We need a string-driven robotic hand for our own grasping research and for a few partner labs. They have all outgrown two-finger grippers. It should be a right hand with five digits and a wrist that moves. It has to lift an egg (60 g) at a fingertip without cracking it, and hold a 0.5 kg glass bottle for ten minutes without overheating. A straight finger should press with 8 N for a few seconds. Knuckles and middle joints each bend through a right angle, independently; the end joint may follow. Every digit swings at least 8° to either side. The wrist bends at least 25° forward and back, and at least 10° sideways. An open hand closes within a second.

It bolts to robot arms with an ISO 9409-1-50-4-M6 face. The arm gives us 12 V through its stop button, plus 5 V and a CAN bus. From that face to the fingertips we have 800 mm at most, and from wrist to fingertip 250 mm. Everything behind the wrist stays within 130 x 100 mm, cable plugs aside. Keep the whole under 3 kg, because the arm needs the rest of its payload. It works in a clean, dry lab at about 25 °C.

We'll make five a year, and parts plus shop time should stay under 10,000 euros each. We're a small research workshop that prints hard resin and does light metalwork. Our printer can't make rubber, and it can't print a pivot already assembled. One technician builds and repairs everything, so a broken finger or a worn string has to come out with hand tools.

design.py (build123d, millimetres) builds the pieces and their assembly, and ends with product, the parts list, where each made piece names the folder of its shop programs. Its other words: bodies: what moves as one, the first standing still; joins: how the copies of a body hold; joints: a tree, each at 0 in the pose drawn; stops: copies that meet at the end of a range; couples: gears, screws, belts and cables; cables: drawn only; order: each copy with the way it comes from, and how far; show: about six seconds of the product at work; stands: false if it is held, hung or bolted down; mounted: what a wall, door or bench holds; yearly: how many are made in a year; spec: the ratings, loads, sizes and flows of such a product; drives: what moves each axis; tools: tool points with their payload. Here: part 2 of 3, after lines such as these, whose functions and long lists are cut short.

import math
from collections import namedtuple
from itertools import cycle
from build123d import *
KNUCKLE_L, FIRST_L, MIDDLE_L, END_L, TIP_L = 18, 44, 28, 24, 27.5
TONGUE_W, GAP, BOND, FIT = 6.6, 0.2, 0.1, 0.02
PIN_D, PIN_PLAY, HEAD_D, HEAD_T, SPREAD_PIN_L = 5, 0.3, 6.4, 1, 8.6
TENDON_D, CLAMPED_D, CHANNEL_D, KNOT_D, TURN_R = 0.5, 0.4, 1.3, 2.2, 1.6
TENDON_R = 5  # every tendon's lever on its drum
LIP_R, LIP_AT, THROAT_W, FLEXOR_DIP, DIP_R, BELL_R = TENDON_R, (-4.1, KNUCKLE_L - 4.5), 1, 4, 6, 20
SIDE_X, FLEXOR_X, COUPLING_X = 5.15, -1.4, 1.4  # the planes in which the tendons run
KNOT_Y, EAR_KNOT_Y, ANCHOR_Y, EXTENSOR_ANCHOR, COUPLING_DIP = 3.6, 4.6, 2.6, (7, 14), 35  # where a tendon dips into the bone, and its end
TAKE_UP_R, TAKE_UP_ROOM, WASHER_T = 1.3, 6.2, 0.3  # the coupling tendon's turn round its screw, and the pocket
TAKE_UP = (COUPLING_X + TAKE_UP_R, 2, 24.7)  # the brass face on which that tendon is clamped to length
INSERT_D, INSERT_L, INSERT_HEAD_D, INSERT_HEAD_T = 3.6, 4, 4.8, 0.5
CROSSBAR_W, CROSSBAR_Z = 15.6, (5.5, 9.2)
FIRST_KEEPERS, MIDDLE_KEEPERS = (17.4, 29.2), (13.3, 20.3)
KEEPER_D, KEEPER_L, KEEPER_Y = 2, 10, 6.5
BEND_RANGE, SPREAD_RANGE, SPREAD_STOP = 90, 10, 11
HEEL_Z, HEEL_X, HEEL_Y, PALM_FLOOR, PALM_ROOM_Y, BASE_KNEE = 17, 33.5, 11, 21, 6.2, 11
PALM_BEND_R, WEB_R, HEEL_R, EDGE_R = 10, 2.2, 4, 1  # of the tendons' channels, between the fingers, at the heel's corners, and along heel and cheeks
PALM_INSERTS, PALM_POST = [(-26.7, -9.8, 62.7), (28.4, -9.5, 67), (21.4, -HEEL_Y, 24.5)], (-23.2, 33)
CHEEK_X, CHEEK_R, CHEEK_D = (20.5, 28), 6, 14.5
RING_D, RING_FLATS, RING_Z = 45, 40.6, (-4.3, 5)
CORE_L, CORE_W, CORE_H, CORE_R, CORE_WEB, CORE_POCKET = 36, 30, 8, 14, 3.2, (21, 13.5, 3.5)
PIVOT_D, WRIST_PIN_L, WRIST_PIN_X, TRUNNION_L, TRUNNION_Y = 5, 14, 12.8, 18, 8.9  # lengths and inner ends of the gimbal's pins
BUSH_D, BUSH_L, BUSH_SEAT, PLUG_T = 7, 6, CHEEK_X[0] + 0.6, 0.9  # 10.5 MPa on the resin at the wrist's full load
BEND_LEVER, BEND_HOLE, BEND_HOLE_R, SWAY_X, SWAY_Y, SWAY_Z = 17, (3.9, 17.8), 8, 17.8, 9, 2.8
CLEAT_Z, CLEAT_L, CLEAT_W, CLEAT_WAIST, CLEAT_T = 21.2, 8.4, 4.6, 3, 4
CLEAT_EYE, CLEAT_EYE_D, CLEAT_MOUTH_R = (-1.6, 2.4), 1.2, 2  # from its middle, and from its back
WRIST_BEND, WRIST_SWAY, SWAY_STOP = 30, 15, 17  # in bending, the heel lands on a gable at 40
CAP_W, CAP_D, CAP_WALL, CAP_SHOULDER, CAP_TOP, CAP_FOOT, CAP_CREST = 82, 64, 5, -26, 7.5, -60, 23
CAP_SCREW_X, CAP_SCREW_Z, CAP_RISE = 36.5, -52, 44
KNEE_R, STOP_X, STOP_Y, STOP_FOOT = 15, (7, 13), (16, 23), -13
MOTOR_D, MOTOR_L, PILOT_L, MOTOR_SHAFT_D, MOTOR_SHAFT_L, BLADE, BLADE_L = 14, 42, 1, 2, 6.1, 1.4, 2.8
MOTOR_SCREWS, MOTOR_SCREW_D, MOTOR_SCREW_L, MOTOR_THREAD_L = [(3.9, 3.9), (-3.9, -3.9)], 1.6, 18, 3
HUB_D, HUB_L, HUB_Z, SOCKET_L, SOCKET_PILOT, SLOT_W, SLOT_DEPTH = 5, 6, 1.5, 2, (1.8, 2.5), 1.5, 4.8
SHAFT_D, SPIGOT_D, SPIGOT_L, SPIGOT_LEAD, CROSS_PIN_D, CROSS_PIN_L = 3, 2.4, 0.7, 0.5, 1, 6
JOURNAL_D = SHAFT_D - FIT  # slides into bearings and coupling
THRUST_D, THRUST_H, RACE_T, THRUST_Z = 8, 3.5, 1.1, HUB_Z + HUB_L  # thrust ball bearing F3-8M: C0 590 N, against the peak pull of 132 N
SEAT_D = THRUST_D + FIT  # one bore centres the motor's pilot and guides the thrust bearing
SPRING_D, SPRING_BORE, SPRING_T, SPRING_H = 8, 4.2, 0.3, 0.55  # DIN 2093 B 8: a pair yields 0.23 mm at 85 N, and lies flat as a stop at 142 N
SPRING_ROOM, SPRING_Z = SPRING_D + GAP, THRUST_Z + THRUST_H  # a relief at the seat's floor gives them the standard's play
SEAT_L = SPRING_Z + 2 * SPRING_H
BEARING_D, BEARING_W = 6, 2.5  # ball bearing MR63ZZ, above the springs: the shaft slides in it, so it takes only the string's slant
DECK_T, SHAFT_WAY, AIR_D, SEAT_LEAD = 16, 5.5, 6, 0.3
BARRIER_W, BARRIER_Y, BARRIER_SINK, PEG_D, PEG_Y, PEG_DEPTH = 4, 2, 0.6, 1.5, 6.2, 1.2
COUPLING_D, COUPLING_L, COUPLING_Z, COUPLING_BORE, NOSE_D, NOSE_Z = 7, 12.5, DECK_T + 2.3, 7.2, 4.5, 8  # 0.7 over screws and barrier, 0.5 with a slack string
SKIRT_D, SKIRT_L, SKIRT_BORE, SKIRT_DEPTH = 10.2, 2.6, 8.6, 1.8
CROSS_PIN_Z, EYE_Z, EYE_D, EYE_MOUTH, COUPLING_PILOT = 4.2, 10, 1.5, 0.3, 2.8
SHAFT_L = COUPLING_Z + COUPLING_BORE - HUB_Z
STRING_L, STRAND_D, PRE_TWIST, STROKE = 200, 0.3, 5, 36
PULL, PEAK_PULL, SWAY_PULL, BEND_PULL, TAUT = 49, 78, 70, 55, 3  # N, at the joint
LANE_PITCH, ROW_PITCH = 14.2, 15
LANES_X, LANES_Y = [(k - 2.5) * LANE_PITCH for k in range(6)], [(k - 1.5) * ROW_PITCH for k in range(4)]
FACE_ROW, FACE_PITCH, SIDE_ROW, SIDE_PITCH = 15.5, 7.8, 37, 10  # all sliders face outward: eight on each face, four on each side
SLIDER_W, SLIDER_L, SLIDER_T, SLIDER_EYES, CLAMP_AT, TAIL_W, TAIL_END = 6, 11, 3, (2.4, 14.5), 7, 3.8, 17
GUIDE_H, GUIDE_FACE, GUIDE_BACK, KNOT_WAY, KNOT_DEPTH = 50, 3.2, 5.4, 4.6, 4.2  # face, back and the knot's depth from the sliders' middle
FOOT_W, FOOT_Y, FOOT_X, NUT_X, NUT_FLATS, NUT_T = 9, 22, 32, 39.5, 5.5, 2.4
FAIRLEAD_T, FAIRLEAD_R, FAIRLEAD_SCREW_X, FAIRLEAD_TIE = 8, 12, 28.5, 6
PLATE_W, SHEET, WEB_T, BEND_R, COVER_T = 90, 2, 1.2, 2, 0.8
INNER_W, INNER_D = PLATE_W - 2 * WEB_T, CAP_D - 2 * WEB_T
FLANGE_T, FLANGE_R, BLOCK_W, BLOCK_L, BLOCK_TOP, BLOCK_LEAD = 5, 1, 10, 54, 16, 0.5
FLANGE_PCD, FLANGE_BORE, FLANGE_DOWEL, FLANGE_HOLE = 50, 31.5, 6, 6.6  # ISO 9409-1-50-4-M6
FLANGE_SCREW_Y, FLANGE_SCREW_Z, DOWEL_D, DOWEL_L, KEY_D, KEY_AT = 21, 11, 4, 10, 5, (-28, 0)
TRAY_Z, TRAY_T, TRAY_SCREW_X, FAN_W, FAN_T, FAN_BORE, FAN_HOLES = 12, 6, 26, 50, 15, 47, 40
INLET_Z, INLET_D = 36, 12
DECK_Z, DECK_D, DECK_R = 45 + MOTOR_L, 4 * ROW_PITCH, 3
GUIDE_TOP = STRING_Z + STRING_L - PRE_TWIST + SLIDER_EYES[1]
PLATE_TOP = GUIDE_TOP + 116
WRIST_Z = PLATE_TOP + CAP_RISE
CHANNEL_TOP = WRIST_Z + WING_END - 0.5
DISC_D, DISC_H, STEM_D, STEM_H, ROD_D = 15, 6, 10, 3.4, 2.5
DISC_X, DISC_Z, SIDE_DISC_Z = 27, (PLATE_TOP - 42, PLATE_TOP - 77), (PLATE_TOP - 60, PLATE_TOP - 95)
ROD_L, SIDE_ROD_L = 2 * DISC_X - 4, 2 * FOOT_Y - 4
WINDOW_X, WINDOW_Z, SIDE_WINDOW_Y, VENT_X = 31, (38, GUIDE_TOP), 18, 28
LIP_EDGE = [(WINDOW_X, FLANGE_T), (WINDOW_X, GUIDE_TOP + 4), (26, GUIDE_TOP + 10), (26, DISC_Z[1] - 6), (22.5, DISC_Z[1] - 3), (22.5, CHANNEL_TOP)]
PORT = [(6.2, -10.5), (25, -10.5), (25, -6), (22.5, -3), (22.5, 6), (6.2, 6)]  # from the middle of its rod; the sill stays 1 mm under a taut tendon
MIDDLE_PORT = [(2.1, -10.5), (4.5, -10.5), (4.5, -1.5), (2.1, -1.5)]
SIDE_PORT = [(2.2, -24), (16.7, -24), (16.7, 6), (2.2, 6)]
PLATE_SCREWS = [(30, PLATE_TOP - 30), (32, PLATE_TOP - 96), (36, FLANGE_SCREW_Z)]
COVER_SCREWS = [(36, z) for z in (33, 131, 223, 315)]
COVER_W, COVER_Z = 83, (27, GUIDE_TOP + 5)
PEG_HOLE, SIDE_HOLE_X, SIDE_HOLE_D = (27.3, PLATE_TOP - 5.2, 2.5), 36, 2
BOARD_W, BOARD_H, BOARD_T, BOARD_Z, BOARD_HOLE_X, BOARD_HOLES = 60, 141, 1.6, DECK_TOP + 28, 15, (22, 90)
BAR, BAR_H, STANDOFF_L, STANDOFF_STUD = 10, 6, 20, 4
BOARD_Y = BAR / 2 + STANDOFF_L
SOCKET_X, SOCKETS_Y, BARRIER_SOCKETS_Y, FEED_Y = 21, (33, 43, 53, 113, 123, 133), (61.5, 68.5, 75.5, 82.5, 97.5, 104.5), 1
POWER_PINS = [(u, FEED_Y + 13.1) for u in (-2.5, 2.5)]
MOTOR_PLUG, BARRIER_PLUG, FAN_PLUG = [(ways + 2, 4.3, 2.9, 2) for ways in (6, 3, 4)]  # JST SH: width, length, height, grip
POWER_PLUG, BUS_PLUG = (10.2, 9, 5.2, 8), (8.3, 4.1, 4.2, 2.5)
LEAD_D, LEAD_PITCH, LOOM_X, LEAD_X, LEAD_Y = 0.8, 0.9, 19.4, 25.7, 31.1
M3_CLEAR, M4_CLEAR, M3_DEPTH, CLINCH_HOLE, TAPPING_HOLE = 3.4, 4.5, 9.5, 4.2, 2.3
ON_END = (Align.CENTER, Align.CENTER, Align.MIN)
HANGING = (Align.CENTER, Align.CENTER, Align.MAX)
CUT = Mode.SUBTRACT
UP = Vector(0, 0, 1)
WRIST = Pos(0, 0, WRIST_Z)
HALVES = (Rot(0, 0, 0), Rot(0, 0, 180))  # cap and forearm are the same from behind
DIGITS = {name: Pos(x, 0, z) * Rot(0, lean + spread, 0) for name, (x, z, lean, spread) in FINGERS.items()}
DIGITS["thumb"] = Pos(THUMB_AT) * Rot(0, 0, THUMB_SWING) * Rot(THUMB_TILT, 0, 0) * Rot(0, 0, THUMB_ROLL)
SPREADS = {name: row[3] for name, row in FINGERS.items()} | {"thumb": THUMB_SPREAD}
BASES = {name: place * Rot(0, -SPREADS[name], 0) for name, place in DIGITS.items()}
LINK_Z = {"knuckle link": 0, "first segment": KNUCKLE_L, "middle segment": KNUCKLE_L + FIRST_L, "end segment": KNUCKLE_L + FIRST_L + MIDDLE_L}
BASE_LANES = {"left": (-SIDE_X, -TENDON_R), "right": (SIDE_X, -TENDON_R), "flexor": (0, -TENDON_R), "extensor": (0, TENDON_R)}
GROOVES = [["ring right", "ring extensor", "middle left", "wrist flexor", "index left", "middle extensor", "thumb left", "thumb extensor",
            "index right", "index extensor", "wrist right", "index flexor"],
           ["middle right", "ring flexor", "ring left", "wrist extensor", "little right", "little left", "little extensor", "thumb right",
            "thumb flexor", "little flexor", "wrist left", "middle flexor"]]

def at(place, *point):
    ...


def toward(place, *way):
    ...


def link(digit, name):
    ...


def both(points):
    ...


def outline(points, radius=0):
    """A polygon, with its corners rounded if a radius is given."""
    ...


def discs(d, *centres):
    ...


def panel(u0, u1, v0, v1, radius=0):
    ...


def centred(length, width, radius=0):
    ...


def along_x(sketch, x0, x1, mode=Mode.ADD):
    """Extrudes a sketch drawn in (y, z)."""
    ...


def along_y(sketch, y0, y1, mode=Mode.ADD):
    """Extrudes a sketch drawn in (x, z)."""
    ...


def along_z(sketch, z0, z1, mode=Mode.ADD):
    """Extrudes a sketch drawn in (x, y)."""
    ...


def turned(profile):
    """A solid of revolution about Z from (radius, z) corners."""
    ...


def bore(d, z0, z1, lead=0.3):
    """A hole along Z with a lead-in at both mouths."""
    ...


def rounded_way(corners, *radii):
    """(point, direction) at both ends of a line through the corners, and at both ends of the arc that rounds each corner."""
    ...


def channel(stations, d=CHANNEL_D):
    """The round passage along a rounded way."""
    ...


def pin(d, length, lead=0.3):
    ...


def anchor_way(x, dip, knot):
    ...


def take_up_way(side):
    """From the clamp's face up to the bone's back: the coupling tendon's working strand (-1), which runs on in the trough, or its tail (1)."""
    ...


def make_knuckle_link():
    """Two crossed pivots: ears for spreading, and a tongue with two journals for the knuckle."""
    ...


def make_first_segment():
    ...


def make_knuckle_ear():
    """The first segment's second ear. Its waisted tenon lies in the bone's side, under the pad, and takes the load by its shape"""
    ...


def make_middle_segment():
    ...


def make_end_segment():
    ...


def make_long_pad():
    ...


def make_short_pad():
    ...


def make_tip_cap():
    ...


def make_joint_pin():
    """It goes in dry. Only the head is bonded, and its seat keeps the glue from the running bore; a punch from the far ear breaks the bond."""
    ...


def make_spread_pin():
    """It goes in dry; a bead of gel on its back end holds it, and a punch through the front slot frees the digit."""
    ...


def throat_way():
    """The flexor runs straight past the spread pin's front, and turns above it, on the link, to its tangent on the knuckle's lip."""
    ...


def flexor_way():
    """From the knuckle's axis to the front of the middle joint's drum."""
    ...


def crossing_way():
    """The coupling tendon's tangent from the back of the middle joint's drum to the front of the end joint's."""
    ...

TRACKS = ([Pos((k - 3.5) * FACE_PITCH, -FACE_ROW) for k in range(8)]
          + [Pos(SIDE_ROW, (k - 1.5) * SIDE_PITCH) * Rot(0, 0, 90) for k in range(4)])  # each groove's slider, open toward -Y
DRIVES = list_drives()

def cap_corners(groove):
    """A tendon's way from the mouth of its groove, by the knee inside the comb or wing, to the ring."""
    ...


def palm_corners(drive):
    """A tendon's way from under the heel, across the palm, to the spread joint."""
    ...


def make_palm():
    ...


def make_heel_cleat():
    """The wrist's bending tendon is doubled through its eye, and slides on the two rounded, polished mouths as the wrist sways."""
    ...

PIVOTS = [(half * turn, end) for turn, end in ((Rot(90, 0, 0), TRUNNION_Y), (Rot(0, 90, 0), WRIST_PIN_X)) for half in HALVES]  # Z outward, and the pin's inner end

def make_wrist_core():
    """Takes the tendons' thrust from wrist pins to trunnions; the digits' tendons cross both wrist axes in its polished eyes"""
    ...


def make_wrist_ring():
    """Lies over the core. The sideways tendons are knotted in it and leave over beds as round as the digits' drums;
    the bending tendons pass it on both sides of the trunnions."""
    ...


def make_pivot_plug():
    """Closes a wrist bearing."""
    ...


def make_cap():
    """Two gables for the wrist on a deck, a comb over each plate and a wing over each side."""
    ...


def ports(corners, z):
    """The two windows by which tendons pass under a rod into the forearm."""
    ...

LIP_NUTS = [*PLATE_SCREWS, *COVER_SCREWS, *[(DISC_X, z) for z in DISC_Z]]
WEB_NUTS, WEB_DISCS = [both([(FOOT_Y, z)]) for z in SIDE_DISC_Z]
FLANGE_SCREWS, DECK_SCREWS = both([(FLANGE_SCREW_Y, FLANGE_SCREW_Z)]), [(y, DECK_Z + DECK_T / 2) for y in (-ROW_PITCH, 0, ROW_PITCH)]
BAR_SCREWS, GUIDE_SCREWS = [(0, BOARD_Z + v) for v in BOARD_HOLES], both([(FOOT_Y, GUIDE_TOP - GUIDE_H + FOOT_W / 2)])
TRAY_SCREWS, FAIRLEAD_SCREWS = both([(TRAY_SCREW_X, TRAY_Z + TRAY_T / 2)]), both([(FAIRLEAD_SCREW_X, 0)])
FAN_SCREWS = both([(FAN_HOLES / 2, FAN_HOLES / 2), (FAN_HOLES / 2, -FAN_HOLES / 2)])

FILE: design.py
def make_face_plate():
    with BuildPart() as piece:
        with BuildSketch():
            add(panel(-PLATE_W / 2, PLATE_W / 2, FLANGE_T, PLATE_TOP, 0.5))
            add([port for z in DISC_Z for corners in (PORT, MIDDLE_PORT) for port in ports(corners, z)], mode=CUT)
            add(panel(-WINDOW_X, WINDOW_X, *WINDOW_Z, 2), mode=CUT)  # to reach board, strings and sliders
            add(panel(-VENT_X, VENT_X, 0, TRAY_Z - 0.5, 2), mode=CUT)  # the fan's intake
            add(discs(M4_CLEAR, *both([(CAP_SCREW_X, WRIST_Z + CAP_SCREW_Z)])), mode=CUT)
            add(discs(PEG_HOLE[2], *both([PEG_HOLE[:2]])), mode=CUT)
            add(discs(SIDE_HOLE_D, *both([(SIDE_HOLE_X, z) for z in DISC_Z])), mode=CUT)
            add(discs(M3_CLEAR, *both(LIP_NUTS), *TRAY_SCREWS), mode=CUT)
        extrude(amount=SHEET)
    return piece.part


def make_cover():
    """Keeps fingers and chips from motors, strings and board, and leads the fan's air past them"""
    with BuildPart() as piece:
        along_z(panel(-COVER_W / 2, COVER_W / 2, *COVER_Z, 4) - discs(M3_CLEAR, *both(COVER_SCREWS)), 0, COVER_T)
    return piece.part


def web_openings():
    """All that is cut in a side channel's web but the clinch nuts' holes and the dowel's slot, in (y, z)."""
    with BuildSketch() as shape:
        add(ports(SIDE_PORT, SIDE_DISC_Z[0]))
        add(panel(-SIDE_WINDOW_Y, SIDE_WINDOW_Y, GUIDE_TOP - GUIDE_H + 2, GUIDE_TOP, 2))  # to reach the sliders; their guide closes it
        add(discs(M3_CLEAR, *BAR_SCREWS, *GUIDE_SCREWS, *WEB_DISCS))
        add(discs(M4_CLEAR, *FLANGE_SCREWS, *DECK_SCREWS))
        add(discs(INLET_D + GAP, (0, INLET_Z)))
    return shape.sketch


def dowel_slot():
    """In the web's lower edge, with a lead-in."""
    r = (DOWEL_D + BOND) / 2
    side = [(r + 1, FLANGE_T), (r, FLANGE_T + 1.5), (r, FLANGE_SCREW_Z + DOWEL_D)]
    return [*side, *[(-u, z) for u, z in side[::-1]]]


def make_side_channel():
    x, y = PLATE_W / 2, CAP_D / 2
    with BuildPart() as piece:
        along_z(panel(0, x, -y, y, BEND_R + WEB_T) - panel(-9, x - WEB_T, WEB_T - y, y - WEB_T, BEND_R), FLANGE_T, CHANNEL_TOP)
        along_y(outline([(-1, FLANGE_T), *LIP_EDGE, (-1, CHANNEL_TOP)]), -y, y, CUT)
        along_x(web_openings() + discs(CLINCH_HOLE, *WEB_NUTS) + outline(dowel_slot()), x - WEB_T, x, CUT)
        along_y(discs(CLINCH_HOLE, *LIP_NUTS), -y, y, CUT)
    return piece.part


def cut_ends(d, depth, *centres):
    """Holes in both ends of a piece that lies between the side channels."""
    for side in (1, -1):
        along_x(discs(d, *centres), side * INNER_W / 2, side * (INNER_W / 2 - depth), CUT)


FLANGE_HOLES = [(FLANGE_PCD / 2 * math.cos(a), FLANGE_PCD / 2 * math.sin(a)) for a in map(math.radians, range(45, 360, 90))]
LANES = [(x, y) for x in LANES_X for y in LANES_Y]
AIR_HOLES = [(i * LANE_PITCH, k * ROW_PITCH) for i in range(-2, 3) for k in range(-2, 3)]
MOTOR_HOLES = [(x + u, y + v) for x, y in LANES for u, v in MOTOR_SCREWS]
PEG_HOLES = [(x, y + PEG_Y * (-1) ** row) for x in LANES_X for row, y in enumerate(LANES_Y)]
DECK_TAP_L = INNER_W / 2 - 2 * LANE_PITCH


def make_arm_flange():
    """Bolts to an ISO 9409-1-50-4-M6 face; bolts, centring ring and dowel come with the arm. The forearm stands on its rim,
    round two blocks with a dowel each, and goes home only with the fan tray's key over its hole"""
    x = INNER_W / 2
    block = [(x - BLOCK_W, FLANGE_T), (x, FLANGE_T), (x, BLOCK_TOP - BLOCK_LEAD), (x - BLOCK_LEAD, BLOCK_TOP), (x - BLOCK_W, BLOCK_TOP)]
    with BuildPart() as piece:
        along_z(centred(PLATE_W, CAP_D + 2 * SHEET, FLANGE_R), 0, FLANGE_T)
        for side in (1, -1):
            along_y(outline([(side * u, z) for u, z in block]), -BLOCK_L / 2, BLOCK_L / 2)
        add(bore(FLANGE_BORE, 0, FLANGE_T + 1), mode=CUT)
        along_z(discs(FLANGE_DOWEL, (FLANGE_PCD / 2, 0)) + discs(FLANGE_HOLE, *FLANGE_HOLES, KEY_AT), 0, FLANGE_T, CUT)
        cut_ends(4, BLOCK_W, *FLANGE_SCREWS)
        cut_ends(DOWEL_D - FIT, BLOCK_W, (0, FLANGE_SCREW_Z))
    return piece.part


def make_fan_tray():
    """Closes the forearm under the fan"""
    with BuildPart() as piece:
        along_z(centred(2 * WINDOW_X - 1, CAP_D) + centred(INNER_W - 2 * BLOCK_W - 1, BLOCK_L), 0, TRAY_T)
        along_z(discs(FAN_BORE, (0, 0)) + discs(TAPPING_HOLE, *FAN_SCREWS), 0, TRAY_T, CUT)
        for side in (1, -1):
            along_y(discs(TAPPING_HOLE, *both([(TRAY_SCREW_X, TRAY_T / 2)])), side * CAP_D / 2, side * (CAP_D / 2 - M3_DEPTH), CUT)
        add(Pos(*KEY_AT, 0.5 - TRAY_Z) * pin(KEY_D, TRAY_Z + 1, 0.8))
    return piece.part


def make_motor_deck():
    """Holds each motor and its two bearings in one stepped bore, and spreads the motors' heat to the fan's air and the side channels"""
    wide, narrow, top = SEAT_D / 2, (BEARING_D + FIT) / 2, SEAT_L + BEARING_W
    seat = turned([(0, 0), (wide + SEAT_LEAD, 0), (wide, SEAT_LEAD), (wide, SEAT_L), (narrow + SEAT_LEAD, SEAT_L), (narrow, SEAT_L + GAP), (narrow, top), (0, top)])
    with BuildPart() as piece:
        along_z(centred(INNER_W, DECK_D, DECK_R), 0, DECK_T)
        with Locations(*LANES):
            add(seat, mode=CUT)
        along_z(discs(SPRING_ROOM, *LANES), SPRING_Z, SEAT_L, CUT)
        along_z(discs(SHAFT_WAY, *LANES) + discs(AIR_D, *AIR_HOLES) + discs(MOTOR_SCREW_D + GAP, *MOTOR_HOLES), 0, DECK_T, CUT)
        with BuildSketch(Plane.XY.offset(DECK_T)):  # the light barriers' seats
            with GridLocations(LANE_PITCH, 0, len(LANES_X), 1):
                Rectangle(BARRIER_W + GAP, DECK_D)
        extrude(amount=-BARRIER_SINK, mode=CUT)
        along_z(discs(PEG_D, *PEG_HOLES), DECK_T - BARRIER_SINK - PEG_DEPTH, DECK_T, CUT)
        cut_ends(4, DECK_TAP_L, *[(y, z - DECK_Z) for y, z in DECK_SCREWS])
    return piece.part


def guide_outline(rim):
    return centred(2 * (SIDE_ROW + GUIDE_FACE), 2 * (FACE_ROW + rim))


def add_feet(z0, z1):
    """Four blocks that reach the side channels."""
    with BuildSketch(Plane.XY.offset(z0), mode=Mode.PRIVATE) as feet:
        with GridLocations(INNER_W / 2 + FOOT_X, 2 * FOOT_Y, 2, 2):
            Rectangle(INNER_W / 2 - FOOT_X, FOOT_W)
    extrude(feet.sketch, z1 - z0)


def make_slider_guide():
    """24 T-slots keep the sliders from turning; their floors stop the stroke"""
    with BuildPart() as track:
        along_z(panel(-KNOT_WAY / 2, KNOT_WAY / 2, -GUIDE_FACE, KNOT_DEPTH), -GUIDE_H, 0)
        along_z(centred(SLIDER_W + 2 * GAP, SLIDER_T + 2 * GAP), -STROKE - SLIDER_L, 0)
    with BuildPart() as piece:
        hollow = centred(2 * (SIDE_ROW - GUIDE_BACK), 2 * (FACE_ROW - GUIDE_BACK)) - discs(7, *FAIRLEAD_SCREWS)
        along_z(guide_outline(GUIDE_FACE) - hollow, -GUIDE_H, 0)
        for side in (1, -1):
            along_z(panel(side * FOOT_X, side * (SIDE_ROW + GUIDE_FACE), -2 * SIDE_PITCH, 2 * SIDE_PITCH), -GUIDE_H, 0)
        add_feet(-GUIDE_H, FOOT_W - GUIDE_H)
        add([half * place * track.part for half in HALVES for place in TRACKS], mode=CUT)
        cut_ends(TAPPING_HOLE, M3_DEPTH, *[(y, z - GUIDE_TOP) for y, z in GUIDE_SCREWS])
        along_z(discs(TAPPING_HOLE, *FAIRLEAD_SCREWS), -M3_DEPTH, 0, CUT)
    return piece.part


def make_slider():
    """The tendon comes through its upper eye, is drawn to length, wound three times round the clamp screw and clamped.
    The string's loop is hitched through the eye in the tail"""
    with BuildPart() as piece:
        along_z(panel(-SLIDER_W / 2, SLIDER_W / 2, -SLIDER_L, 0), 0, SLIDER_T)
        along_z(panel(-TAIL_W / 2, TAIL_W / 2, -TAIL_END, -CLAMP_AT, 1), 0, SLIDER_T)
        add([Pos(0, -v) * bore(EYE_D, 0, SLIDER_T, EYE_MOUTH) for v in SLIDER_EYES], mode=CUT)
        along_z(discs(2, (0, -CLAMP_AT)), 0, SLIDER_T, CUT)
    return piece.part


def fairlead_corners(groove):
    """A tendon's way from the top of its track, by its bend in the fairlead, to the rod, on which it finds the shortest way to the cap."""
    foot = TRACKS[groove].position + UP * GUIDE_TOP
    bend, mouth = foot + UP * FAIRLEAD_T / 2, cap_corners(groove)[0] + UP * WRIST_Z
    along, z = (Vector(1, 0, 0), DISC_Z[1]) if groove < 8 else (Vector(0, 1, 0), SIDE_DISC_Z[0])
    rod = Vector(mouth.X, mouth.Y, z)
    rod += along * min((bend - rod).dot(along) / (1 + (bend - rod).length / (mouth.Z - z)), math.copysign(8.3, bend.dot(along)), key=abs)
    return [foot, bend, rod - UP * (ROD_D + TENDON_D) / 2 * math.tan(math.radians((rod - bend).get_angle(UP)) / 2)]


def make_fairlead():
    """24 curved channels turn the tendons from the sliders toward the rods; its underside is the sliders' upper stop"""
    level = SIDE_DISC_Z[1] - GUIDE_TOP
    with BuildPart() as piece:
        along_z(guide_outline(5) - centred(2 * FAIRLEAD_SCREW_X - 8, 2 * FACE_ROW - 6, 2), 0, FAIRLEAD_T)
        along_z(centred(FAIRLEAD_TIE, 2 * FACE_ROW), 0, FAIRLEAD_T)  # ties the two long rails, which the tendons draw apart
        add_feet(0, level + FOOT_W / 2)
        cut_ends(M3_CLEAR, INNER_W / 2 - FOOT_X, *both([(FOOT_Y, level)]))
        with Locations((0, 0, level - 3.2)), GridLocations(2 * NUT_X - NUT_T - GAP, 2 * FOOT_Y, 2, 2):  # pockets for the nuts
            Box(NUT_T + GAP, NUT_FLATS + GAP, FOOT_W, align=ON_END, mode=CUT)
        ways = [channel(rounded_way(fairlead_corners(groove), FAIRLEAD_R), 1.5) for groove in range(len(TRACKS))]
        add([half * Pos(0, 0, -GUIDE_TOP) * way for half in HALVES for way in ways], mode=CUT)
        along_z(discs(M3_CLEAR, *FAIRLEAD_SCREWS), 0, FAIRLEAD_T, CUT)
    return piece.part


def make_guide_disc():
    """Its stem holds the end of a rod and its brim keeps a slack tendon in; the lower pair on each side carries the fairlead's screws."""
    r, s, hole = DISC_D / 2, STEM_D / 2, M3_CLEAR / 2
    with BuildPart() as piece:
        add(turned([(hole, 0), (s, 0), (s, STEM_H), (r - 0.5, STEM_H), (r, STEM_H + 0.5), (r, DISC_H), (hole, DISC_H)]))
        along_x(panel(-ROD_D / 2 - BOND, ROD_D / 2 + BOND, 0, ROD_D), 0, STEM_D, CUT)
    return piece.part


def guide_rod(length):
    """The tendons turn over it from the windows up to the cap"""
    with BuildPart() as piece:
        Cylinder(ROD_D / 2, length, align=ON_END)
    return piece.part


def make_tendon_rod():
    return guide_rod(ROD_L)


def make_side_rod():
    return guide_rod(SIDE_ROD_L)


def make_board_bar():
    """Carries the boards' standoffs between the middle rows of strings"""
    with BuildPart() as piece:
        Box(INNER_W, BAR, BAR_H)
        cut_ends(3, M3_DEPTH, (0, 0))
        cut_ends(2.5, M3_DEPTH + 1.5, (0, 0))
        along_y(discs(3, *both([(BOARD_HOLE_X, 0)])), -BAR, BAR, CUT)
    return piece.part


BOARD_SCREWS = both([(BOARD_HOLE_X, v) for v in BOARD_HOLES])


def make_driver_board():
    """Twelve current-limited bridges, their controller and its CAN port; all sockets face the cover"""
    with BuildPart() as piece:
        along_z(panel(-BOARD_W / 2, BOARD_W / 2, 0, BOARD_H), 0, BOARD_T)
        along_z(discs(3.2, *BOARD_SCREWS) + discs(1.9, *POWER_PINS), 0, BOARD_T, CUT)
    return piece.part


# ---------------------------------------------------------------- spindles

CROSS_HOLE_Z = COUPLING_Z + CROSS_PIN_Z - HUB_Z


def make_output_shaft():
    """Its socket slides on the motor's shaft, whose blade drives its slot; its hub passes the string's pull to the thrust bearing"""
    r, spigot, end = JOURNAL_D / 2, SPIGOT_D / 2, SHAFT_L - SPIGOT_L
    with BuildPart() as piece:
        add(turned([(0, 0), (HUB_D / 2, 0), (HUB_D / 2, HUB_L), (r, HUB_L), (r, end - SPIGOT_LEAD), (spigot, end), (spigot, SHAFT_L), (0, SHAFT_L)]))
        along_z(discs(MOTOR_SHAFT_D, (0, 0)), 0, SOCKET_L, CUT)
        along_z(discs(SOCKET_PILOT[0], (0, 0)), 0, SOCKET_PILOT[1], CUT)
        along_y(panel(-SLOT_W / 2, SLOT_W / 2, 0, SLOT_DEPTH), -HUB_D, HUB_D, CUT)
        along_y(discs(CROSS_PIN_D, (0, CROSS_HOLE_Z)), -SHAFT_D, SHAFT_D, CUT)
    return piece.part


def make_string_coupling():
    """The string is looped through its eye. Its skirt is the light barrier's shutter, and lifts with the pull. The flat floor of its bore
    stops on the shaft's end, and a cross pin that shears at 600 N carries pull and torque"""
    r, n, hole, skirt, room = COUPLING_D / 2, NOSE_D / 2, SHAFT_D / 2, SKIRT_D / 2, SKIRT_BORE / 2
    reamed = COUPLING_BORE - SPIGOT_L
    with BuildPart() as piece:
        add(turned([(room, 0), (skirt, 0), (skirt, SKIRT_L), (r, SKIRT_L), (r, NOSE_Z), (n, NOSE_Z), (n, COUPLING_L), (0, COUPLING_L),
                    (0, reamed), (hole, reamed), (hole, SKIRT_DEPTH + 0.3), (hole + 0.3, SKIRT_DEPTH), (room, SKIRT_DEPTH)]))
        along_z(discs(COUPLING_PILOT, (0, 0)), 0, COUPLING_BORE, CUT)
        along_y(discs(CROSS_PIN_D, (0, CROSS_PIN_Z)), -r, r, CUT)
        add(Pos(0, 0, EYE_Z) * Rot(90, 0, 0) * bore(EYE_D, -n, n, EYE_MOUTH), mode=CUT)
    return piece.part


# ---------------------------------------------------------------- bought parts

def make_motor():
    r, pilot, joint = MOTOR_D / 2, THRUST_D / 2, 6 - MOTOR_L
    with BuildPart() as piece:
        add(turned([(0, -MOTOR_L), (r, -MOTOR_L), (r, joint - 0.3), (r - 0.3, joint), (r, joint + 0.3), (r, 0), (pilot, 0), (pilot, PILOT_L), (0, PILOT_L)]))
        along_z(discs(MOTOR_SHAFT_D + 0.04, (0, 0)), 3 - MOTOR_L, PILOT_L, CUT)
        along_z(discs(MOTOR_SCREW_D, *MOTOR_SCREWS), -MOTOR_THREAD_L, 0, CUT)
    return piece.part


def make_motor_shaft():
    with BuildPart() as piece:
        along_z(discs(MOTOR_SHAFT_D - FIT, (0, 0)), 3 - MOTOR_L, MOTOR_SHAFT_L)
        for side in (1, -1):
            along_z(panel(side * BLADE / 2, side * 2, -2, 2), MOTOR_SHAFT_L - BLADE_L, MOTOR_SHAFT_L, CUT)
    return piece.part


def tube(outside, inside, length):
    with BuildPart() as piece:
        along_z(discs(outside, (0, 0)) - discs(inside, (0, 0)), 0, length)
    return piece.part


def make_force_spring():
    """Two disc springs that touch at their bores."""
    r, hole = SPRING_D / 2, SPRING_BORE / 2
    disc = [(hole, SPRING_H - SPRING_T), (r - 0.2, 0), (r, 0), (r, SPRING_T), (hole + 0.2, SPRING_H)]
    return turned([*disc, *[(u, 2 * SPRING_H - z) for u, z in disc[-2::-1]]])


def make_fan():
    blade = Pos(0, 0, 7) * Rot(45, 0, 0) * Box(12, 11, 0.8)
    with BuildPart() as piece:
        along_z(centred(FAN_W, FAN_W, 4) - discs(FAN_BORE, (0, 0)) - discs(M3_CLEAR, *FAN_SCREWS), 0, FAN_T)
        along_z(discs(22, (0, 0)), 1, FAN_T)
        along_z(centred(FAN_W, 2) + centred(2, FAN_W), FAN_T - 1.5, FAN_T)
        with PolarLocations(16, 7):
            add(blade)
    return piece.part


def make_thermistor():
    with BuildPart() as piece:
        along_z(centred(3, 6, 1), 0, 1.6)
    return piece.part


def pull_dowel(length):
    """Its thread draws it out once the bond is warmed."""
    with BuildPart() as piece:
        add(pin(PIVOT_D, length))
        along_z(discs(3, (0, 0)), length - 4, length, CUT)
    return piece.part


def make_clinch_nut():
    with BuildPart() as piece:
        add([tube(6.3, 3, 1.5), tube(CLINCH_HOLE, 3, -0.9)])
    return piece.part


def make_light_barrier():
    with BuildPart() as piece:
        along_x(Pos(BARRIER_Y, 0) * (panel(0, 5, 0, 4) - panel(1.5, 3.5, 1.2, 4)), -BARRIER_W / 2, BARRIER_W / 2)
        along_z(discs(PEG_D - BOND, (0, PEG_Y)), -0.8, 0)
    return piece.part


def cut_hexagon(flats, z0, z1):
    extrude(Plane.XY.offset(z0) * outline([(flats / math.sqrt(3) * math.cos(a), flats / math.sqrt(3) * math.sin(a)) for a in map(math.radians, range(0, 360, 60))]), z1 - z0, mode=CUT)


def button_screw(length, d=3):
    r, head, high = d / 2, 0.95 * d, 0.55 * d
    with BuildPart() as piece:
        add(turned([(0, -length), (r - 0.35, -length), (r, 0.35 - length), (r, 0), (head, 0), (head, 0.3), (0.8 * head, high * 2 / 3), (0.45 * head, high), (0, high)]))
        cut_hexagon(r + 0.5, 0.2 * d, high)
    return piece.part


def socket_screw(d, length, head):
    with BuildPart() as piece:
        add(turned([(0, -length), (d / 2 - 0.2, -length), (d / 2, 0.2 - length), (d / 2, 0), (head / 2, 0), (head / 2, d), (0, d)]))
        cut_hexagon(1.5, 0.45 * d, d)
    return piece.part


def tapping_screw(length, d=2.9):
    r, head, high = d / 2, 0.95 * d, 0.83 * d
    with BuildPart() as piece:
        add(turned([(0, -length), (0.1 * d, -length), (r, 0.8 * d - length), (r, 0), (head, 0), (head, 0.6 * high), (0.65 * head, high), (0, high)]))
        along_z(centred(d, 0.6) + centred(0.6, d), high / 2, high, CUT)
    return piece.part


def make_take_up_insert():
    with BuildPart() as piece:
        add([tube(INSERT_HEAD_D, 2, -INSERT_HEAD_T), tube(INSERT_D, 2, -INSERT_L)])
    return piece.part


def make_cap_screw():
    with BuildPart() as piece:
        Cylinder(3.5, 2.6, align=ON_END)
        fillet(piece.edges().sort_by(Axis.Z)[-1], 0.8)
        Cylinder(2, 12, align=HANGING)
        along_z(panel(-0.6, 0.6, -4, 4), 1.4, 2.6, CUT)
    return piece.part


def hexagon(flats, height, hole):
    with BuildPart() as piece:
        with BuildSketch():
            RegularPolygon(flats / 2, 6, major_radius=False)
            Circle(hole / 2, mode=CUT)
        extrude(amount=height)
    return piece.part


def make_standoff():
    with BuildPart() as piece:
        add(hexagon(5, STANDOFF_L, 3))
        along_z(discs(3, (0, 0)), -STANDOFF_STUD, STANDOFF_L - 6)
    return piece.part


def make_inlet():
    """M12 panel receptacle (IEC 61076-2), mounted from behind."""
    with BuildPart() as piece:
        add(turned([(0, -6), (6, -6), (6, -3), (8, -3), (8, 0), (INLET_D / 2, 0), (INLET_D / 2, 13), (4.2, 13), (4.2, 5), (0, 5)]))
        with Locations((0, 0, 5)), PolarLocations(2.5, 4, 45):
            Cylinder(0.5, 6, align=ON_END)
        along_z(panel(-0.7, 0.7, 3.3, 4.5), 5, 12)  # key
    return piece.part


def plug_nose(width, height):
    """Section of a plug's nose, keyed by one cut corner."""
    w = width / 2 - 0.6
    return outline([(-w, 0.5), (w, 0.5), (w, height - 1.2), (w - 0.7, height - 0.5), (-w, height - 0.5)])


def socket(width, length, height, grip):
    with BuildPart() as piece:
        along_y(panel(-width / 2, width / 2, 0, height), 0, length)
        along_y(plug_nose(width, height), 0, length - 1, CUT)
    return piece.part


def plug(width, length, height, grip):
    with BuildPart() as piece:
        along_y(panel(-width / 2, width / 2, 0.1, height), -grip, 0)
        along_y(plug_nose(width, height), 0, length - 1)
    return piece.part


# ---------------------------------------------------------------- strings, tendons and leads

def on(body, place, stations):
    """Stations of a cable, fixed to a body."""
    return [[body, at(place, Vector(point)), toward(place, Vector(way))] for point, way in stations]


def slider_place(drive):
    return drive.track * Pos(0, SLIDER_T / 2, -drive.taken) * Rot(90, 0, 0)


def forearm_run(drive, aside=0):
    """From the slider, through the fairlead, out under a rod, up the outside and through the cap into the wrist."""
    foot, bend, rod = fairlead_corners(drive.groove)
    mouth, knee, hole = [corner + UP * WRIST_Z for corner in cap_corners(drive.groove)]
    hole += Vector(aside, 0, 0)
    radius = BEND_HOLE_R if aside else TENDON_R if drive.digit == "wrist" else TURN_R
    stations = rounded_way([foot, bend, rod, mouth], FAIRLEAD_R, TURN_R)[1:-1] + rounded_way([mouth, knee, hole], KNEE_R)[:-1]
    return (on(drive.name + " slider", drive.half, [(foot - UP * drive.taken, UP)]) + on("forearm", drive.half, stations)
            + on("wrist ring", drive.half, rounded_way([knee, hole, hole + UP], radius)[1:-1]))


def wrist_run(drive):
    """A sideways tendon is knotted in the ring; a bending tendon is doubled through its cleat, and both its ends are clamped to the slider."""
    place = WRIST * drive.half
    if drive.role in ("left", "right"):
        return forearm_run(drive) + on("wrist ring", place, [((SWAY_X, SWAY_Y, RING_Z[1]), UP)])
    (u, v), r = BEND_HOLE, CLEAT_MOUTH_R + TENDON_D / 2
    middle = Vector(0, CLEAT_T / 2 - HEEL_Y - CLEAT_EYE[1], CLEAT_Z + CLEAT_EYE[0])
    corner = middle + (Vector(0, -v, 2) - middle).normalized() * (CLEAT_EYE_D - TENDON_D) / 2 + Vector(CLEAT_W / 2 + BOND, 0, 0)
    side = [(u, -v, 0), (u, -v, 2), tuple(corner)]
    loop = rounded_way([*side, *[(-a, b, c) for a, b, c in side[::-1]]], TURN_R, r, r)
    back = [[body, point, -way] for body, point, way in reversed(forearm_run(drive, -u))]
    return forearm_run(drive, u) + on("wrist ring", place, loop[1:3]) + on("palm", place, loop[3:-3]) + on("wrist ring", place, loop[-3:-1]) + back


def digit_run(drive):
    """On across the palm and along the digit to the tendon's knot."""
    def along(name, *stations):
        return on(f"{drive.digit} {name}", link(drive.digit, name), stations)

    (x, y), base, back = BASE_LANES[drive.role], BASES[drive.digit], (0, 1, 0)
    corners = palm_corners(drive)
    stations = [*rounded_way(corners, PALM_BEND_R)[1:-1], (at(base, x, y, -0.5 if x else -4), toward(base, UP))]
    run = forearm_run(drive) + on("wrist ring", WRIST, [((corners[0].X, corners[0].Y, CORE_WEB / 4), UP)]) + on("palm", WRIST, stations)
    if drive.role == "flexor":
        return (run + along("knuckle link", *throat_way()[1:], ((0, LIP_AT[0] + LIP_R, LIP_AT[1]), UP)) + along("first segment", *flexor_way())
                + along("middle segment", ((FLEXOR_X, 0.1, TENDON_R), back), ((FLEXOR_X, KNOT_Y, TENDON_R), back)))
    run += along("knuckle link", ((x, y, CROSSBAR_Z[0]), UP))
    if x:
        return run + along("knuckle link", ((x, y, KNUCKLE_L), UP)) + along("first segment", ((x, 0.1, TENDON_R), back), ((x, EAR_KNOT_Y, TENDON_R), back))
    return (run + along("knuckle link", ((x, y, KNUCKLE_L - 0.5), UP)) + along("first segment", ((x, y, 0.5), UP), ((x, y, FIRST_L - 0.5), UP))
            + along("middle segment", ((x, y, 0.5), UP), ((x, y, MIDDLE_L - 0.5), UP)) + along("end segment", ((x, y, 0.5), UP), *anchor_way(0, *EXTENSOR_ANCHOR)))


def tendon(drive):
    return {"d": TENDON_D, "finish": "white cord", "through": (wrist_run if drive.digit == "wrist" else digit_run)(drive)}

def coupling_tendon(digit):
    tail, turn = [(point, -way) for point, way in take_up_way(1)[::-1]], (Vector(TAKE_UP) + (0, CLAMPED_D / 2, -TAKE_UP_R), (-1, 0, 0))
    runs = {"first segment": [*tail, turn, *take_up_way(-1), ((COUPLING_X, TENDON_R, FIRST_L), UP)],
            "middle segment": [*crossing_way(), ((COUPLING_X, -TENDON_R, MIDDLE_L - 0.1), UP)],
            "end segment": [((COUPLING_X, 0, TENDON_R), (0, 1, 0)), ((COUPLING_X, KNOT_Y, TENDON_R), (0, 1, 0))]}
    return {"d": TENDON_D, "finish": "white cord", "through": [s for name, run in runs.items() for s in on(f"{digit} {name}", link(digit, name), run)]}


def string(drive):
    """The twisted pair, drawn as its bundle; it touches nothing between coupling and slider."""
    low, high = at(drive.module, 0, 0, COUPLING_Z + COUPLING_L), at(slider_place(drive), 0, -TAIL_END, SLIDER_T / 2)
    way = (high - low).normalized()
    return {"d": 2 * STRAND_D, "finish": "white cord", "through": [[drive.name + " rotor", low, way], [drive.name + " slider", high, way]]}


BOARDS = [half * Pos(0, -BOARD_Y, BOARD_Z) * Rot(90, 0, 0) for half in HALVES]
MOTOR_SOCKETS, BARRIER_SOCKETS = [[board * Pos(side * SOCKET_X, y, BOARD_T) * Rot(0, 0, side * 90) for board in BOARDS for side in (-1, 1) for y in levels]
                                  for levels in (SOCKETS_Y, BARRIER_SOCKETS_Y)]
FAN_SOCKETS, POWER_SOCKETS, BUS_SOCKETS = [[board * Pos(k * LANE_PITCH, FEED_Y, BOARD_T) for board in BOARDS] for k in (-1, 0, 1)]
BUS_INLET, POWER_INLET = [half * Pos(INNER_W / 2, 0, INLET_Z) * Rot(0, 90, 0) for half in HALVES]
THERMISTORS = [half * Pos(-LANE_PITCH / 2, -DECK_D / 2, DECK_Z + DECK_T / 2) * Rot(90, 0, 0) for half in HALVES]
LOOM = [(0, 1), (0, 0), (1, 1), (1, 0), (2, 0), (2, 1)]  # a quarter's motors by column and row from the middle, in the order of their sockets


def plug_tail(place, sizes, aside=0):
    return at(place, aside, -sizes[3], sizes[2] / 2)


def wire(corners, finish, d=LEAD_D):
    return {"d": d, "finish": f"{finish} plastic", "through": on("forearm", Pos(), rounded_way(corners, 3.2 * d))}


def leads(drive):
    """The motor's ribbon (motor, encoder) runs under the motors and up the deck's edge. The light barrier's lead is tacked to the deck's top,
    between the couplings. Each ends in a plug of its own and passes no hole, so both are fitted finished; they are laced up the board's edge."""
    x, y, _ = drive.module.position
    u, v, row = math.copysign(1, x), math.copysign(1, y), abs(y) // ROW_PITCH
    k = LOOM.index((abs(x) // LANE_PITCH, row))

    def loom(start, socket_y, layer):
        edge, lane, high = u * (LOOM_X + 2 * k * LEAD_PITCH), u * (LEAD_X + k * LEAD_PITCH), BOARD_Z + socket_y
        outer, inner = [v * (face - layer * LEAD_PITCH) for face in (LEAD_Y, BOARD_Y + BOARD_T + 2)]
        return [(edge, outer, start), (edge, outer, BOARD_Z + 10), (lane, inner, BOARD_Z + 28), (lane, inner, high), (u * (SOCKET_X + MOTOR_PLUG[3]), inner, high)]

    low, (_, across, level) = DECK_Z - MOTOR_L - 3, at(drive.module, 0, PEG_Y, DECK_T + 0.5)
    aisle, rise = x + u * (LANE_PITCH / 2 + (0.5 - row) * LEAD_PITCH), v * (BOARD_Y + 1)
    return [wire([(x, y, DECK_Z - MOTOR_L), (x, y, low), *loom(low, SOCKETS_Y[k], 0)], "grey"),
            wire([(x + u * BARRIER_W / 2, across, level), (aisle, across, level), (aisle, rise, level), (aisle, rise, level + 9 - 2 * row),
                  *loom(BOARD_Z - 6, BARRIER_SOCKETS_Y[k], 1)], "blue")]


def feed(inlet, place, sizes, d, lift, finish):
    """From a receptacle over the fan, and up through a notch in the deck to a board."""
    tail = plug_tail(place, sizes)
    start, knee = [at(inlet, 0, 0, z) + Vector(0, math.copysign(2, tail.Y), lift) for z in (-6, -12)]
    return wire([start, knee, (tail.X, tail.Y, start.Z), tail], finish, d)


def fan_lead(aside, finish):
    tail, z = plug_tail(FAN_SOCKETS[0], FAN_PLUG, aside), TRAY_Z + TRAY_T + FAN_T / 2
    return wire([(tail.X, -FAN_W / 2, z), (tail.X, tail.Y, z), tail], finish)


def thermistor_lead(place, socket_place):
    start, tail = at(place, 0, 3, 0.8), plug_tail(socket_place, FAN_PLUG, 1)
    return wire([start, start + UP * 8, tail - UP * 8, tail], "yellow")


# ---------------------------------------------------------------- assembly

def on_plates(points, lift=0.0):
    """Places on the outside of both face plates, with Z outward and X toward the middle."""
    return [half * Pos(x, -CAP_D / 2 - SHEET - lift, z) * Rot(90, 0, 0) * Rot(0, 0, 180 * (x > 0)) for half in HALVES for x, z in points]


def on_webs(points, lift=0.0):
    """The same on both side channels."""
    return [half * Rot(0, 0, 90) * Pos(y, -PLATE_W / 2 - lift, z) * Rot(90, 0, 0) * Rot(0, 0, 180 * (y > 0)) for half in HALVES for y, z in points]


PLATE_DISCS, CAP_SCREWS = both([(DISC_X, z) for z in DISC_Z]), both([(CAP_SCREW_X, WRIST_Z + CAP_SCREW_Z)])
CLINCH_NUTS = ([Pos(x, side * INNER_D / 2, z) * Rot(side * 90, 0, 0) for side in (1, -1) for x, z in LIP_NUTS]
               + [Pos(INNER_W / 2, y, z) * Rot(0, -90, 0) for y, z in WEB_NUTS])
SEGMENTS = list(LINK_Z)[1:]
KEEPERS = [(name, z) for name, seats in zip(SEGMENTS, (FIRST_KEEPERS, MIDDLE_KEEPERS)) for z in seats]
PLUG_SEATS = 2 * [BUSH_SEAT + BUSH_L] + 2 * [CHEEK_X[1] - PLUG_T]
SPINDLES = [Pos(d.module.position) for d in DRIVES]
SIDE_DOWEL = Pos(INNER_W / 2 + SHEET - DOWEL_L, 0, FLANGE_SCREW_Z)

if __name__ == "__main__":
    knuckle_link, first_segment, middle_segment, end_segment = make_knuckle_link(), make_first_segment(), make_middle_segment(), make_end_segment()
    long_pad, short_pad, tip_cap = make_long_pad(), make_short_pad(), make_tip_cap()
    joint_pin, loose_ear, spread_pin, pivot_plug = make_joint_pin(), make_knuckle_ear(), make_spread_pin(), make_pivot_plug()
    cleat, face_plate, cover, side_channel = make_heel_cleat(), make_face_plate(), make_cover(), make_side_channel()
    slider, disc, bar, board = make_slider(), make_guide_disc(), make_board_bar(), make_driver_board()
    output_shaft, coupling, rod, side_rod = make_output_shaft(), make_string_coupling(), make_tendon_rod(), make_side_rod()
    motor, motor_shaft, barrier, force_spring, thermistor = make_motor(), make_motor_shaft(), make_light_barrier(), make_force_spring(), make_thermistor()
    outer_ring, inner_ring, bush = tube(BEARING_D, 3.9, BEARING_W), tube(3.8, SHAFT_D, BEARING_W), tube(BUSH_D, PIVOT_D + 0.05, BUSH_L)
    shaft_race, housing_race = tube(THRUST_D - GAP, SHAFT_D, RACE_T), tube(THRUST_D, SHAFT_D + GAP, THRUST_H - RACE_T)
    cap_screw, washer, nut, insert, standoff = make_cap_screw(), tube(9, 4.3, 0.8), hexagon(7, 3.2, 4), tube(3.5, 2.5, -3), make_standoff()
    screw, tapper = {length: button_screw(length) for length in (6, 10, 12, 16)}, {length: tapping_screw(length) for length in (9.5, 16, 22)}
    m4_screw, motor_screw, clamp_screw = button_screw(10, 4), socket_screw(MOTOR_SCREW_D, MOTOR_SCREW_L, 3), socket_screw(2, 4, 3.8)
    cross_pin, take_up_insert, take_up_washer, small_nut = tube(CROSS_PIN_D + FIT, 0.6, CROSS_PIN_L), make_take_up_insert(), tube(5, 2.2, WASHER_T), hexagon(NUT_FLATS, NUT_T, 3)
    trunnion, wrist_pin, keeper, dowel = pull_dowel(TRUNNION_L), pull_dowel(WRIST_PIN_L), pin(KEEPER_D, KEEPER_L, 0.2), pin(DOWEL_D, DOWEL_L)
    inlet, inlet_nut, clinch_nut = make_inlet(), hexagon(15, 2.8, INLET_D), make_clinch_nut()
    motor_socket, motor_plug, fan_socket, fan_plug = socket(*MOTOR_PLUG), plug(*MOTOR_PLUG), socket(*FAN_PLUG), plug(*FAN_PLUG)
    power_socket, power_plug, bus_socket, bus_plug = socket(*POWER_PLUG), plug(*POWER_PLUG), socket(*BUS_PLUG), plug(*BUS_PLUG)
    barrier_socket, barrier_plug = socket(*BARRIER_PLUG), plug(*BARRIER_PLUG)
    ACROSS, BACKWARD = Rot(0, 90, 0), Rot(-90, 0, 0)
    assembly = Compound(children=[
        Pos(0, 0, 0) * make_arm_flange(),  # Arm flange-1
        *[half * SIDE_DOWEL * ACROSS * dowel for half in HALVES],  # Flange dowel
        *[place * m4_screw for place in on_webs(FLANGE_SCREWS)],  # Flange screw
        Pos(0, 0, DECK_Z) * make_motor_deck(),  # Motor deck-1
        *[place * m4_screw for place in on_webs(DECK_SCREWS)],  # Deck screw
        *[place * thermistor for place in THERMISTORS],  # Thermistor
        *[half * side_channel for half in HALVES],  # Side channel
        *[half * place * clinch_nut for half in HALVES for place in CLINCH_NUTS],  # Clinch nut
        *[place * face_plate for place in on_plates([(0, 0)], -SHEET)],  # Face plate
        *[place * screw[6] for place in on_plates(both(PLATE_SCREWS))],  # Plate screw
        *[place * cover for place in on_plates([(0, 0)])],  # Cover
        *[place * screw[6] for place in on_plates(both(COVER_SCREWS), COVER_T)],  # Cover screw
        Pos(0, 0, TRAY_Z) * make_fan_tray(),  # Fan tray-1
        *[place * tapper[9.5] for place in on_plates(TRAY_SCREWS)],  # Tray screw
        Pos(0, 0, TRAY_Z + TRAY_T) * make_fan(),  # Fan-1
        *[Pos(x, y, TRAY_Z + TRAY_T + FAN_T) * tapper[22] for x, y in FAN_SCREWS],  # Fan screw
        Pos(0, 0, GUIDE_TOP) * make_slider_guide(),  # Slider guide-1
        *[place * tapper[9.5] for place in on_webs(GUIDE_SCREWS)],  # Guide screw
        Pos(0, 0, GUIDE_TOP) * make_fairlead(),  # Fairlead-1
        *[place * Rot(0, 0, 90) * small_nut for place in on_webs(WEB_DISCS, NUT_X - NUT_T - PLATE_W / 2)],  # Fairlead nut
        *[Pos(x, y, GUIDE_TOP + FAIRLEAD_T) * tapper[16] for x, y in FAIRLEAD_SCREWS],  # Fairlead screw
        *[place * disc for place in on_plates(PLATE_DISCS) + on_webs(WEB_NUTS) + on_webs(WEB_DISCS)],  # Guide disc
        *[place * screw[12] for place in on_plates(PLATE_DISCS, DISC_H)],  # Disc screw
        *[place * screw[10] for place in on_webs(WEB_NUTS, DISC_H)],  # Side disc screw
        *[place * screw[16] for place in on_webs(WEB_DISCS, DISC_H)],  # Long disc screw
        *[place * ACROSS * rod for place in on_plates([(-ROD_L / 2, z) for z in DISC_Z], ROD_D / 2)],  # Tendon rod
        *[place * ACROSS * side_rod for place in on_webs([(-SIDE_ROD_L / 2, SIDE_DISC_Z[0])], ROD_D / 2)],  # Side rod
        *[place * motor for place in SPINDLES],  # Motor
        *[place * motor_shaft for place in SPINDLES],  # Motor shaft
        *[place * Pos(x, y, DECK_T) * motor_screw for place in SPINDLES for x, y in MOTOR_SCREWS],  # Motor screw
        *[place * Pos(0, 0, HUB_Z) * output_shaft for place in SPINDLES],  # Output shaft
        *[place * Pos(0, 0, THRUST_Z) * shaft_race for place in SPINDLES],  # Thrust bearing shaft washer
        *[place * Pos(0, 0, THRUST_Z + RACE_T) * housing_race for place in SPINDLES],  # Thrust bearing housing washer
        *[place * Pos(0, 0, SPRING_Z) * force_spring for place in SPINDLES],  # Disc springs
        *[place * Pos(0, 0, SEAT_L) * outer_ring for place in SPINDLES],  # Bearing outer ring
        *[place * Pos(0, 0, SEAT_L) * inner_ring for place in SPINDLES],  # Bearing inner ring
        *[place * Pos(0, 0, COUPLING_Z) * coupling for place in SPINDLES],  # String coupling
        *[place * Pos(0, -CROSS_PIN_L / 2, COUPLING_Z + CROSS_PIN_Z) * BACKWARD * cross_pin for place in SPINDLES],  # Cross pin
        *[d.module * Pos(0, 0, DECK_T - BARRIER_SINK) * barrier for d in DRIVES],  # Light barrier
        *[slider_place(d) * slider for d in DRIVES],  # Slider
        *[slider_place(d) * Pos(0, -CLAMP_AT, SLIDER_T + CLAMPED_D) * clamp_screw for d in DRIVES],  # Tendon screw
        *[Pos(0, 0, BOARD_Z + v) * bar for v in BOARD_HOLES],  # Board bar
        *[place * screw[10] for place in on_webs(BAR_SCREWS)],  # Frame screw
        *[place * Pos(x, y, -STANDOFF_L) * standoff for place in BOARDS for x, y in BOARD_SCREWS],  # Standoff
        *[place * board for place in BOARDS],  # Driver board
        *[place * Pos(x, y, BOARD_T) * screw[6] for place in BOARDS for x, y in BOARD_SCREWS],  # Board screw
        *[place * motor_socket for place in MOTOR_SOCKETS],  # Module socket
        *[place * motor_plug for place in MOTOR_SOCKETS],  # Module plug
        *[place * barrier_socket for place in BARRIER_SOCKETS],  # Barrier socket
        *[place * barrier_plug for place in BARRIER_SOCKETS],  # Barrier plug
        *[place * power_socket for place in POWER_SOCKETS],  # Power socket
        *[place * power_plug for place in POWER_SOCKETS],  # Power plug
        *[place * bus_socket for place in BUS_SOCKETS],  # Bus socket
        *[place * bus_plug for place in BUS_SOCKETS],  # Bus plug
        *[place * fan_socket for place in FAN_SOCKETS],  # Fan socket
        *[place * fan_plug for place in FAN_SOCKETS],  # Fan plug
        POWER_INLET * inlet,  # Power inlet-1
        BUS_INLET * inlet,  # Bus inlet-1
        *[place * Pos(0, 0, WEB_T) * inlet_nut for place in (BUS_INLET, POWER_INLET)],  # Inlet nut
        WRIST * make_cap(),  # Cap-1
        *[place * washer for place in on_plates(CAP_SCREWS)],  # Cap washer
        *[place * Rot(0, 0, turn) * cap_screw for place, turn in zip(on_plates(CAP_SCREWS, 0.8), (75, 0, 75, 0))],  # Cap screw
        *[place * nut for place in on_plates(CAP_SCREWS, -SHEET - CAP_WALL - 3.2)],  # Cap nut
        WRIST * make_wrist_ring(),  # Wrist ring-1
        WRIST * make_wrist_core(),  # Wrist core-1
        *[WRIST * place * Pos(0, 0, end) * trunnion for place, end in PIVOTS[:2]],  # Trunnion
        *[WRIST * place * Pos(0, 0, end) * wrist_pin for place, end in PIVOTS[2:]],  # Wrist pin
        *[WRIST * place * Pos(0, 0, BUSH_SEAT) * bush for place, _ in PIVOTS],  # Wrist bush
        *[WRIST * place * Pos(0, 0, seat) * pivot_plug for (place, _), seat in zip(PIVOTS, PLUG_SEATS)],  # Pivot plug
        WRIST * make_palm(),  # Palm-1
        *[WRIST * half * Pos(0, CLEAT_T / 2 - HEEL_Y, CLEAT_Z) * Rot(90, 0, 0) * cleat for half in HALVES],  # Heel cleat
        *[WRIST * Pos(point) * Rot(90, 0, 0) * insert for point in PALM_INSERTS],  # Palm insert
        *[link(d, "knuckle link") * knuckle_link for d in DIGITS],  # Knuckle link
        *[link(d, "knuckle link") * Pos(0, SPREAD_PIN_L / 2, 0) * Rot(90, 0, 0) * spread_pin for d in DIGITS],  # Spread pin
        *[link(d, "first segment") * first_segment for d in DIGITS],  # First segment
        *[link(d, "first segment") * loose_ear for d in DIGITS],  # Knuckle ear
        *[link(d, "first segment") * Pos(TAKE_UP) * BACKWARD * take_up_insert for d in DIGITS],  # Take-up insert
        *[link(d, "first segment") * Pos(TAKE_UP) * Pos(0, CLAMPED_D) * BACKWARD * take_up_washer for d in DIGITS],  # Take-up washer
        *[link(d, "first segment") * Pos(TAKE_UP) * Pos(0, CLAMPED_D + WASHER_T) * BACKWARD * clamp_screw for d in DIGITS],  # Take-up screw
        *[link(d, "middle segment") * middle_segment for d in DIGITS],  # Middle segment
        *[link(d, "end segment") * end_segment for d in DIGITS],  # End segment
        *[link(d, name) * ACROSS * joint_pin for d in DIGITS for name in SEGMENTS[1:]],  # Joint pin
        *[link(d, "first segment") * long_pad for d in DIGITS],  # Long pad
        *[link(d, "middle segment") * short_pad for d in DIGITS],  # Short pad
        *[link(d, "end segment") * tip_cap for d in DIGITS],  # Tip cap
        *[link("thumb", name) * Pos(-KEEPER_L / 2, KEEPER_Y, z) * ACROSS * keeper for name, z in KEEPERS],  # Tendon keeper
    ])


# ---------------------------------------------------------------- bodies, joints and drives

def copies(name, first, last=None):
    return [f"{name}-{k}" for k in (range(first, last + 1) if last else range(1, first + 1))]


def hinge(name, parent, child, place, axis, span=None):
    return {"name": name, "type": "hinge", "on": parent, "moves": child, "at": place.position, "axis": toward(place, *axis)} | ({"range": span} if span else {})


def driven(joint, by, lever, speed, pull=PULL, **more):
    """A joint's drive: the pull that reaches it, on its lever. At the far end of its range up to a quarter of the torque is lost.
    These torques are what the joint holds. A knuckle that closes against its rated torque loses 73 N mm in its greased journals
    (friction 0.15), and its two tendons pull 56 N for that moment.
    Only one of the joint's opposed motors is named"""
    n, rated = next(d.number for d in DRIVES if d.name == by), pull * lever / 1000
    return {"joint": joint, "by": [f"Motor-{n}", f"Motor shaft-{n}"], "rated": rated, "peak": rated * PEAK_PULL / PULL, "speed": speed, **more}


def lever_about_y(a, b):
    return abs(b.cross((a - b).normalized()).Y)


SWAY_LEVER = lever_about_y(*cap_corners(GROOVES[0].index("wrist right"))[1:])  # this tendon pulls at a slant

BUSHES = [[f"Wrist bush-{n}", f"Pivot plug-{n}"] for n in (1, 2, 3, 4)]
bodies = {"forearm": ["Arm flange-1"],
          "wrist ring": ["Wrist core-1", "Wrist ring-1", *copies("Trunnion", 2), *copies("Wrist pin", 2)],
          "palm": ["Palm-1", *BUSHES[2], *BUSHES[3], *copies("Heel cleat", 2), *copies("Palm insert", 3)]}
joins = [[copy, bodies[body][0], "glue"] for body in ("wrist ring", "palm") for copy in bodies[body][1:]]
joins += [[copy, "Cap-1", "glue"] for copy in BUSHES[0] + BUSHES[1]] + [[copy, "Motor deck-1", "glue"] for copy in copies("Thermistor", 2)]
joins += [[copy, "Arm flange-1", "press"] for copy in copies("Flange dowel", 2)]
joints = [hinge("wrist sideways", "forearm", "wrist ring", WRIST, (0, 1, 0), [-WRIST_SWAY, WRIST_SWAY]),
          hinge("wrist bending", "wrist ring", "palm", WRIST, (1, 0, 0), [-WRIST_BEND, WRIST_BEND])]
drives = [driven("wrist sideways", "wrist right", SWAY_LEVER, 110, SWAY_PULL), driven("wrist bending", "wrist flexor", BEND_LEVER, 100, BEND_PULL)]
NUTS = [copies("Clinch nut", k * len(CLINCH_NUTS) + 1, (k + 1) * len(CLINCH_NUTS)) for k in (0, 1)]
joins += [[nut, f"Side channel-{k + 1}", "press"] for k in (0, 1) for nut in NUTS[k]]
couples, stops = [], []

for n, digit in enumerate(DIGITS, 1):
    pins = copies("Joint pin", 2 * n - 1, 2 * n)
    keepers = copies("Tendon keeper", 4) if digit == "thumb" else []
    members = [[f"Knuckle link-{n}", f"Spread pin-{n}"], [f"First segment-{n}", f"Long pad-{n}", f"Knuckle ear-{n}", f"Take-up insert-{n}", pins[0], *keepers[:2]],
               [f"Middle segment-{n}", f"Short pad-{n}", pins[1], *keepers[2:]], [f"End segment-{n}", f"Tip cap-{n}"]]
    chain = [f"{digit} {name}" for name in LINK_Z]
    bodies |= dict(zip(chain, members))
    joins += [[copy, bone, "glue"] for bone, *rest in members for copy in rest]
    bodies[chain[1]] += [f"Take-up screw-{n}", f"Take-up washer-{n}"]
    joints.append(hinge(f"{digit} spread", "palm", chain[0], link(digit, "knuckle link"), (0, 1, 0), [-SPREAD_RANGE - SPREADS[digit], SPREAD_RANGE - SPREADS[digit]]))
    for joint, parent, name in zip(("knuckle", "middle joint", "end joint"), chain, SEGMENTS):
        joints.append(hinge(f"{digit} {joint}", parent, f"{digit} {name}", link(digit, name), (1, 0, 0), [0, BEND_RANGE]))
    drives += [driven(f"{digit} spread", f"{digit} left", SIDE_X, 180, **{"with": f"{digit} knuckle"}),
               driven(f"{digit} knuckle", f"{digit} right", 2 * TENDON_R, 180, **{"with": f"{digit} spread"}),
               driven(f"{digit} middle joint", f"{digit} flexor", TENDON_R, 180, **{"with": f"{digit} knuckle"})]
    couples.append({"follows": f"{digit} end joint", "drive": f"{digit} middle joint", "ratio": 1, "cable": True})
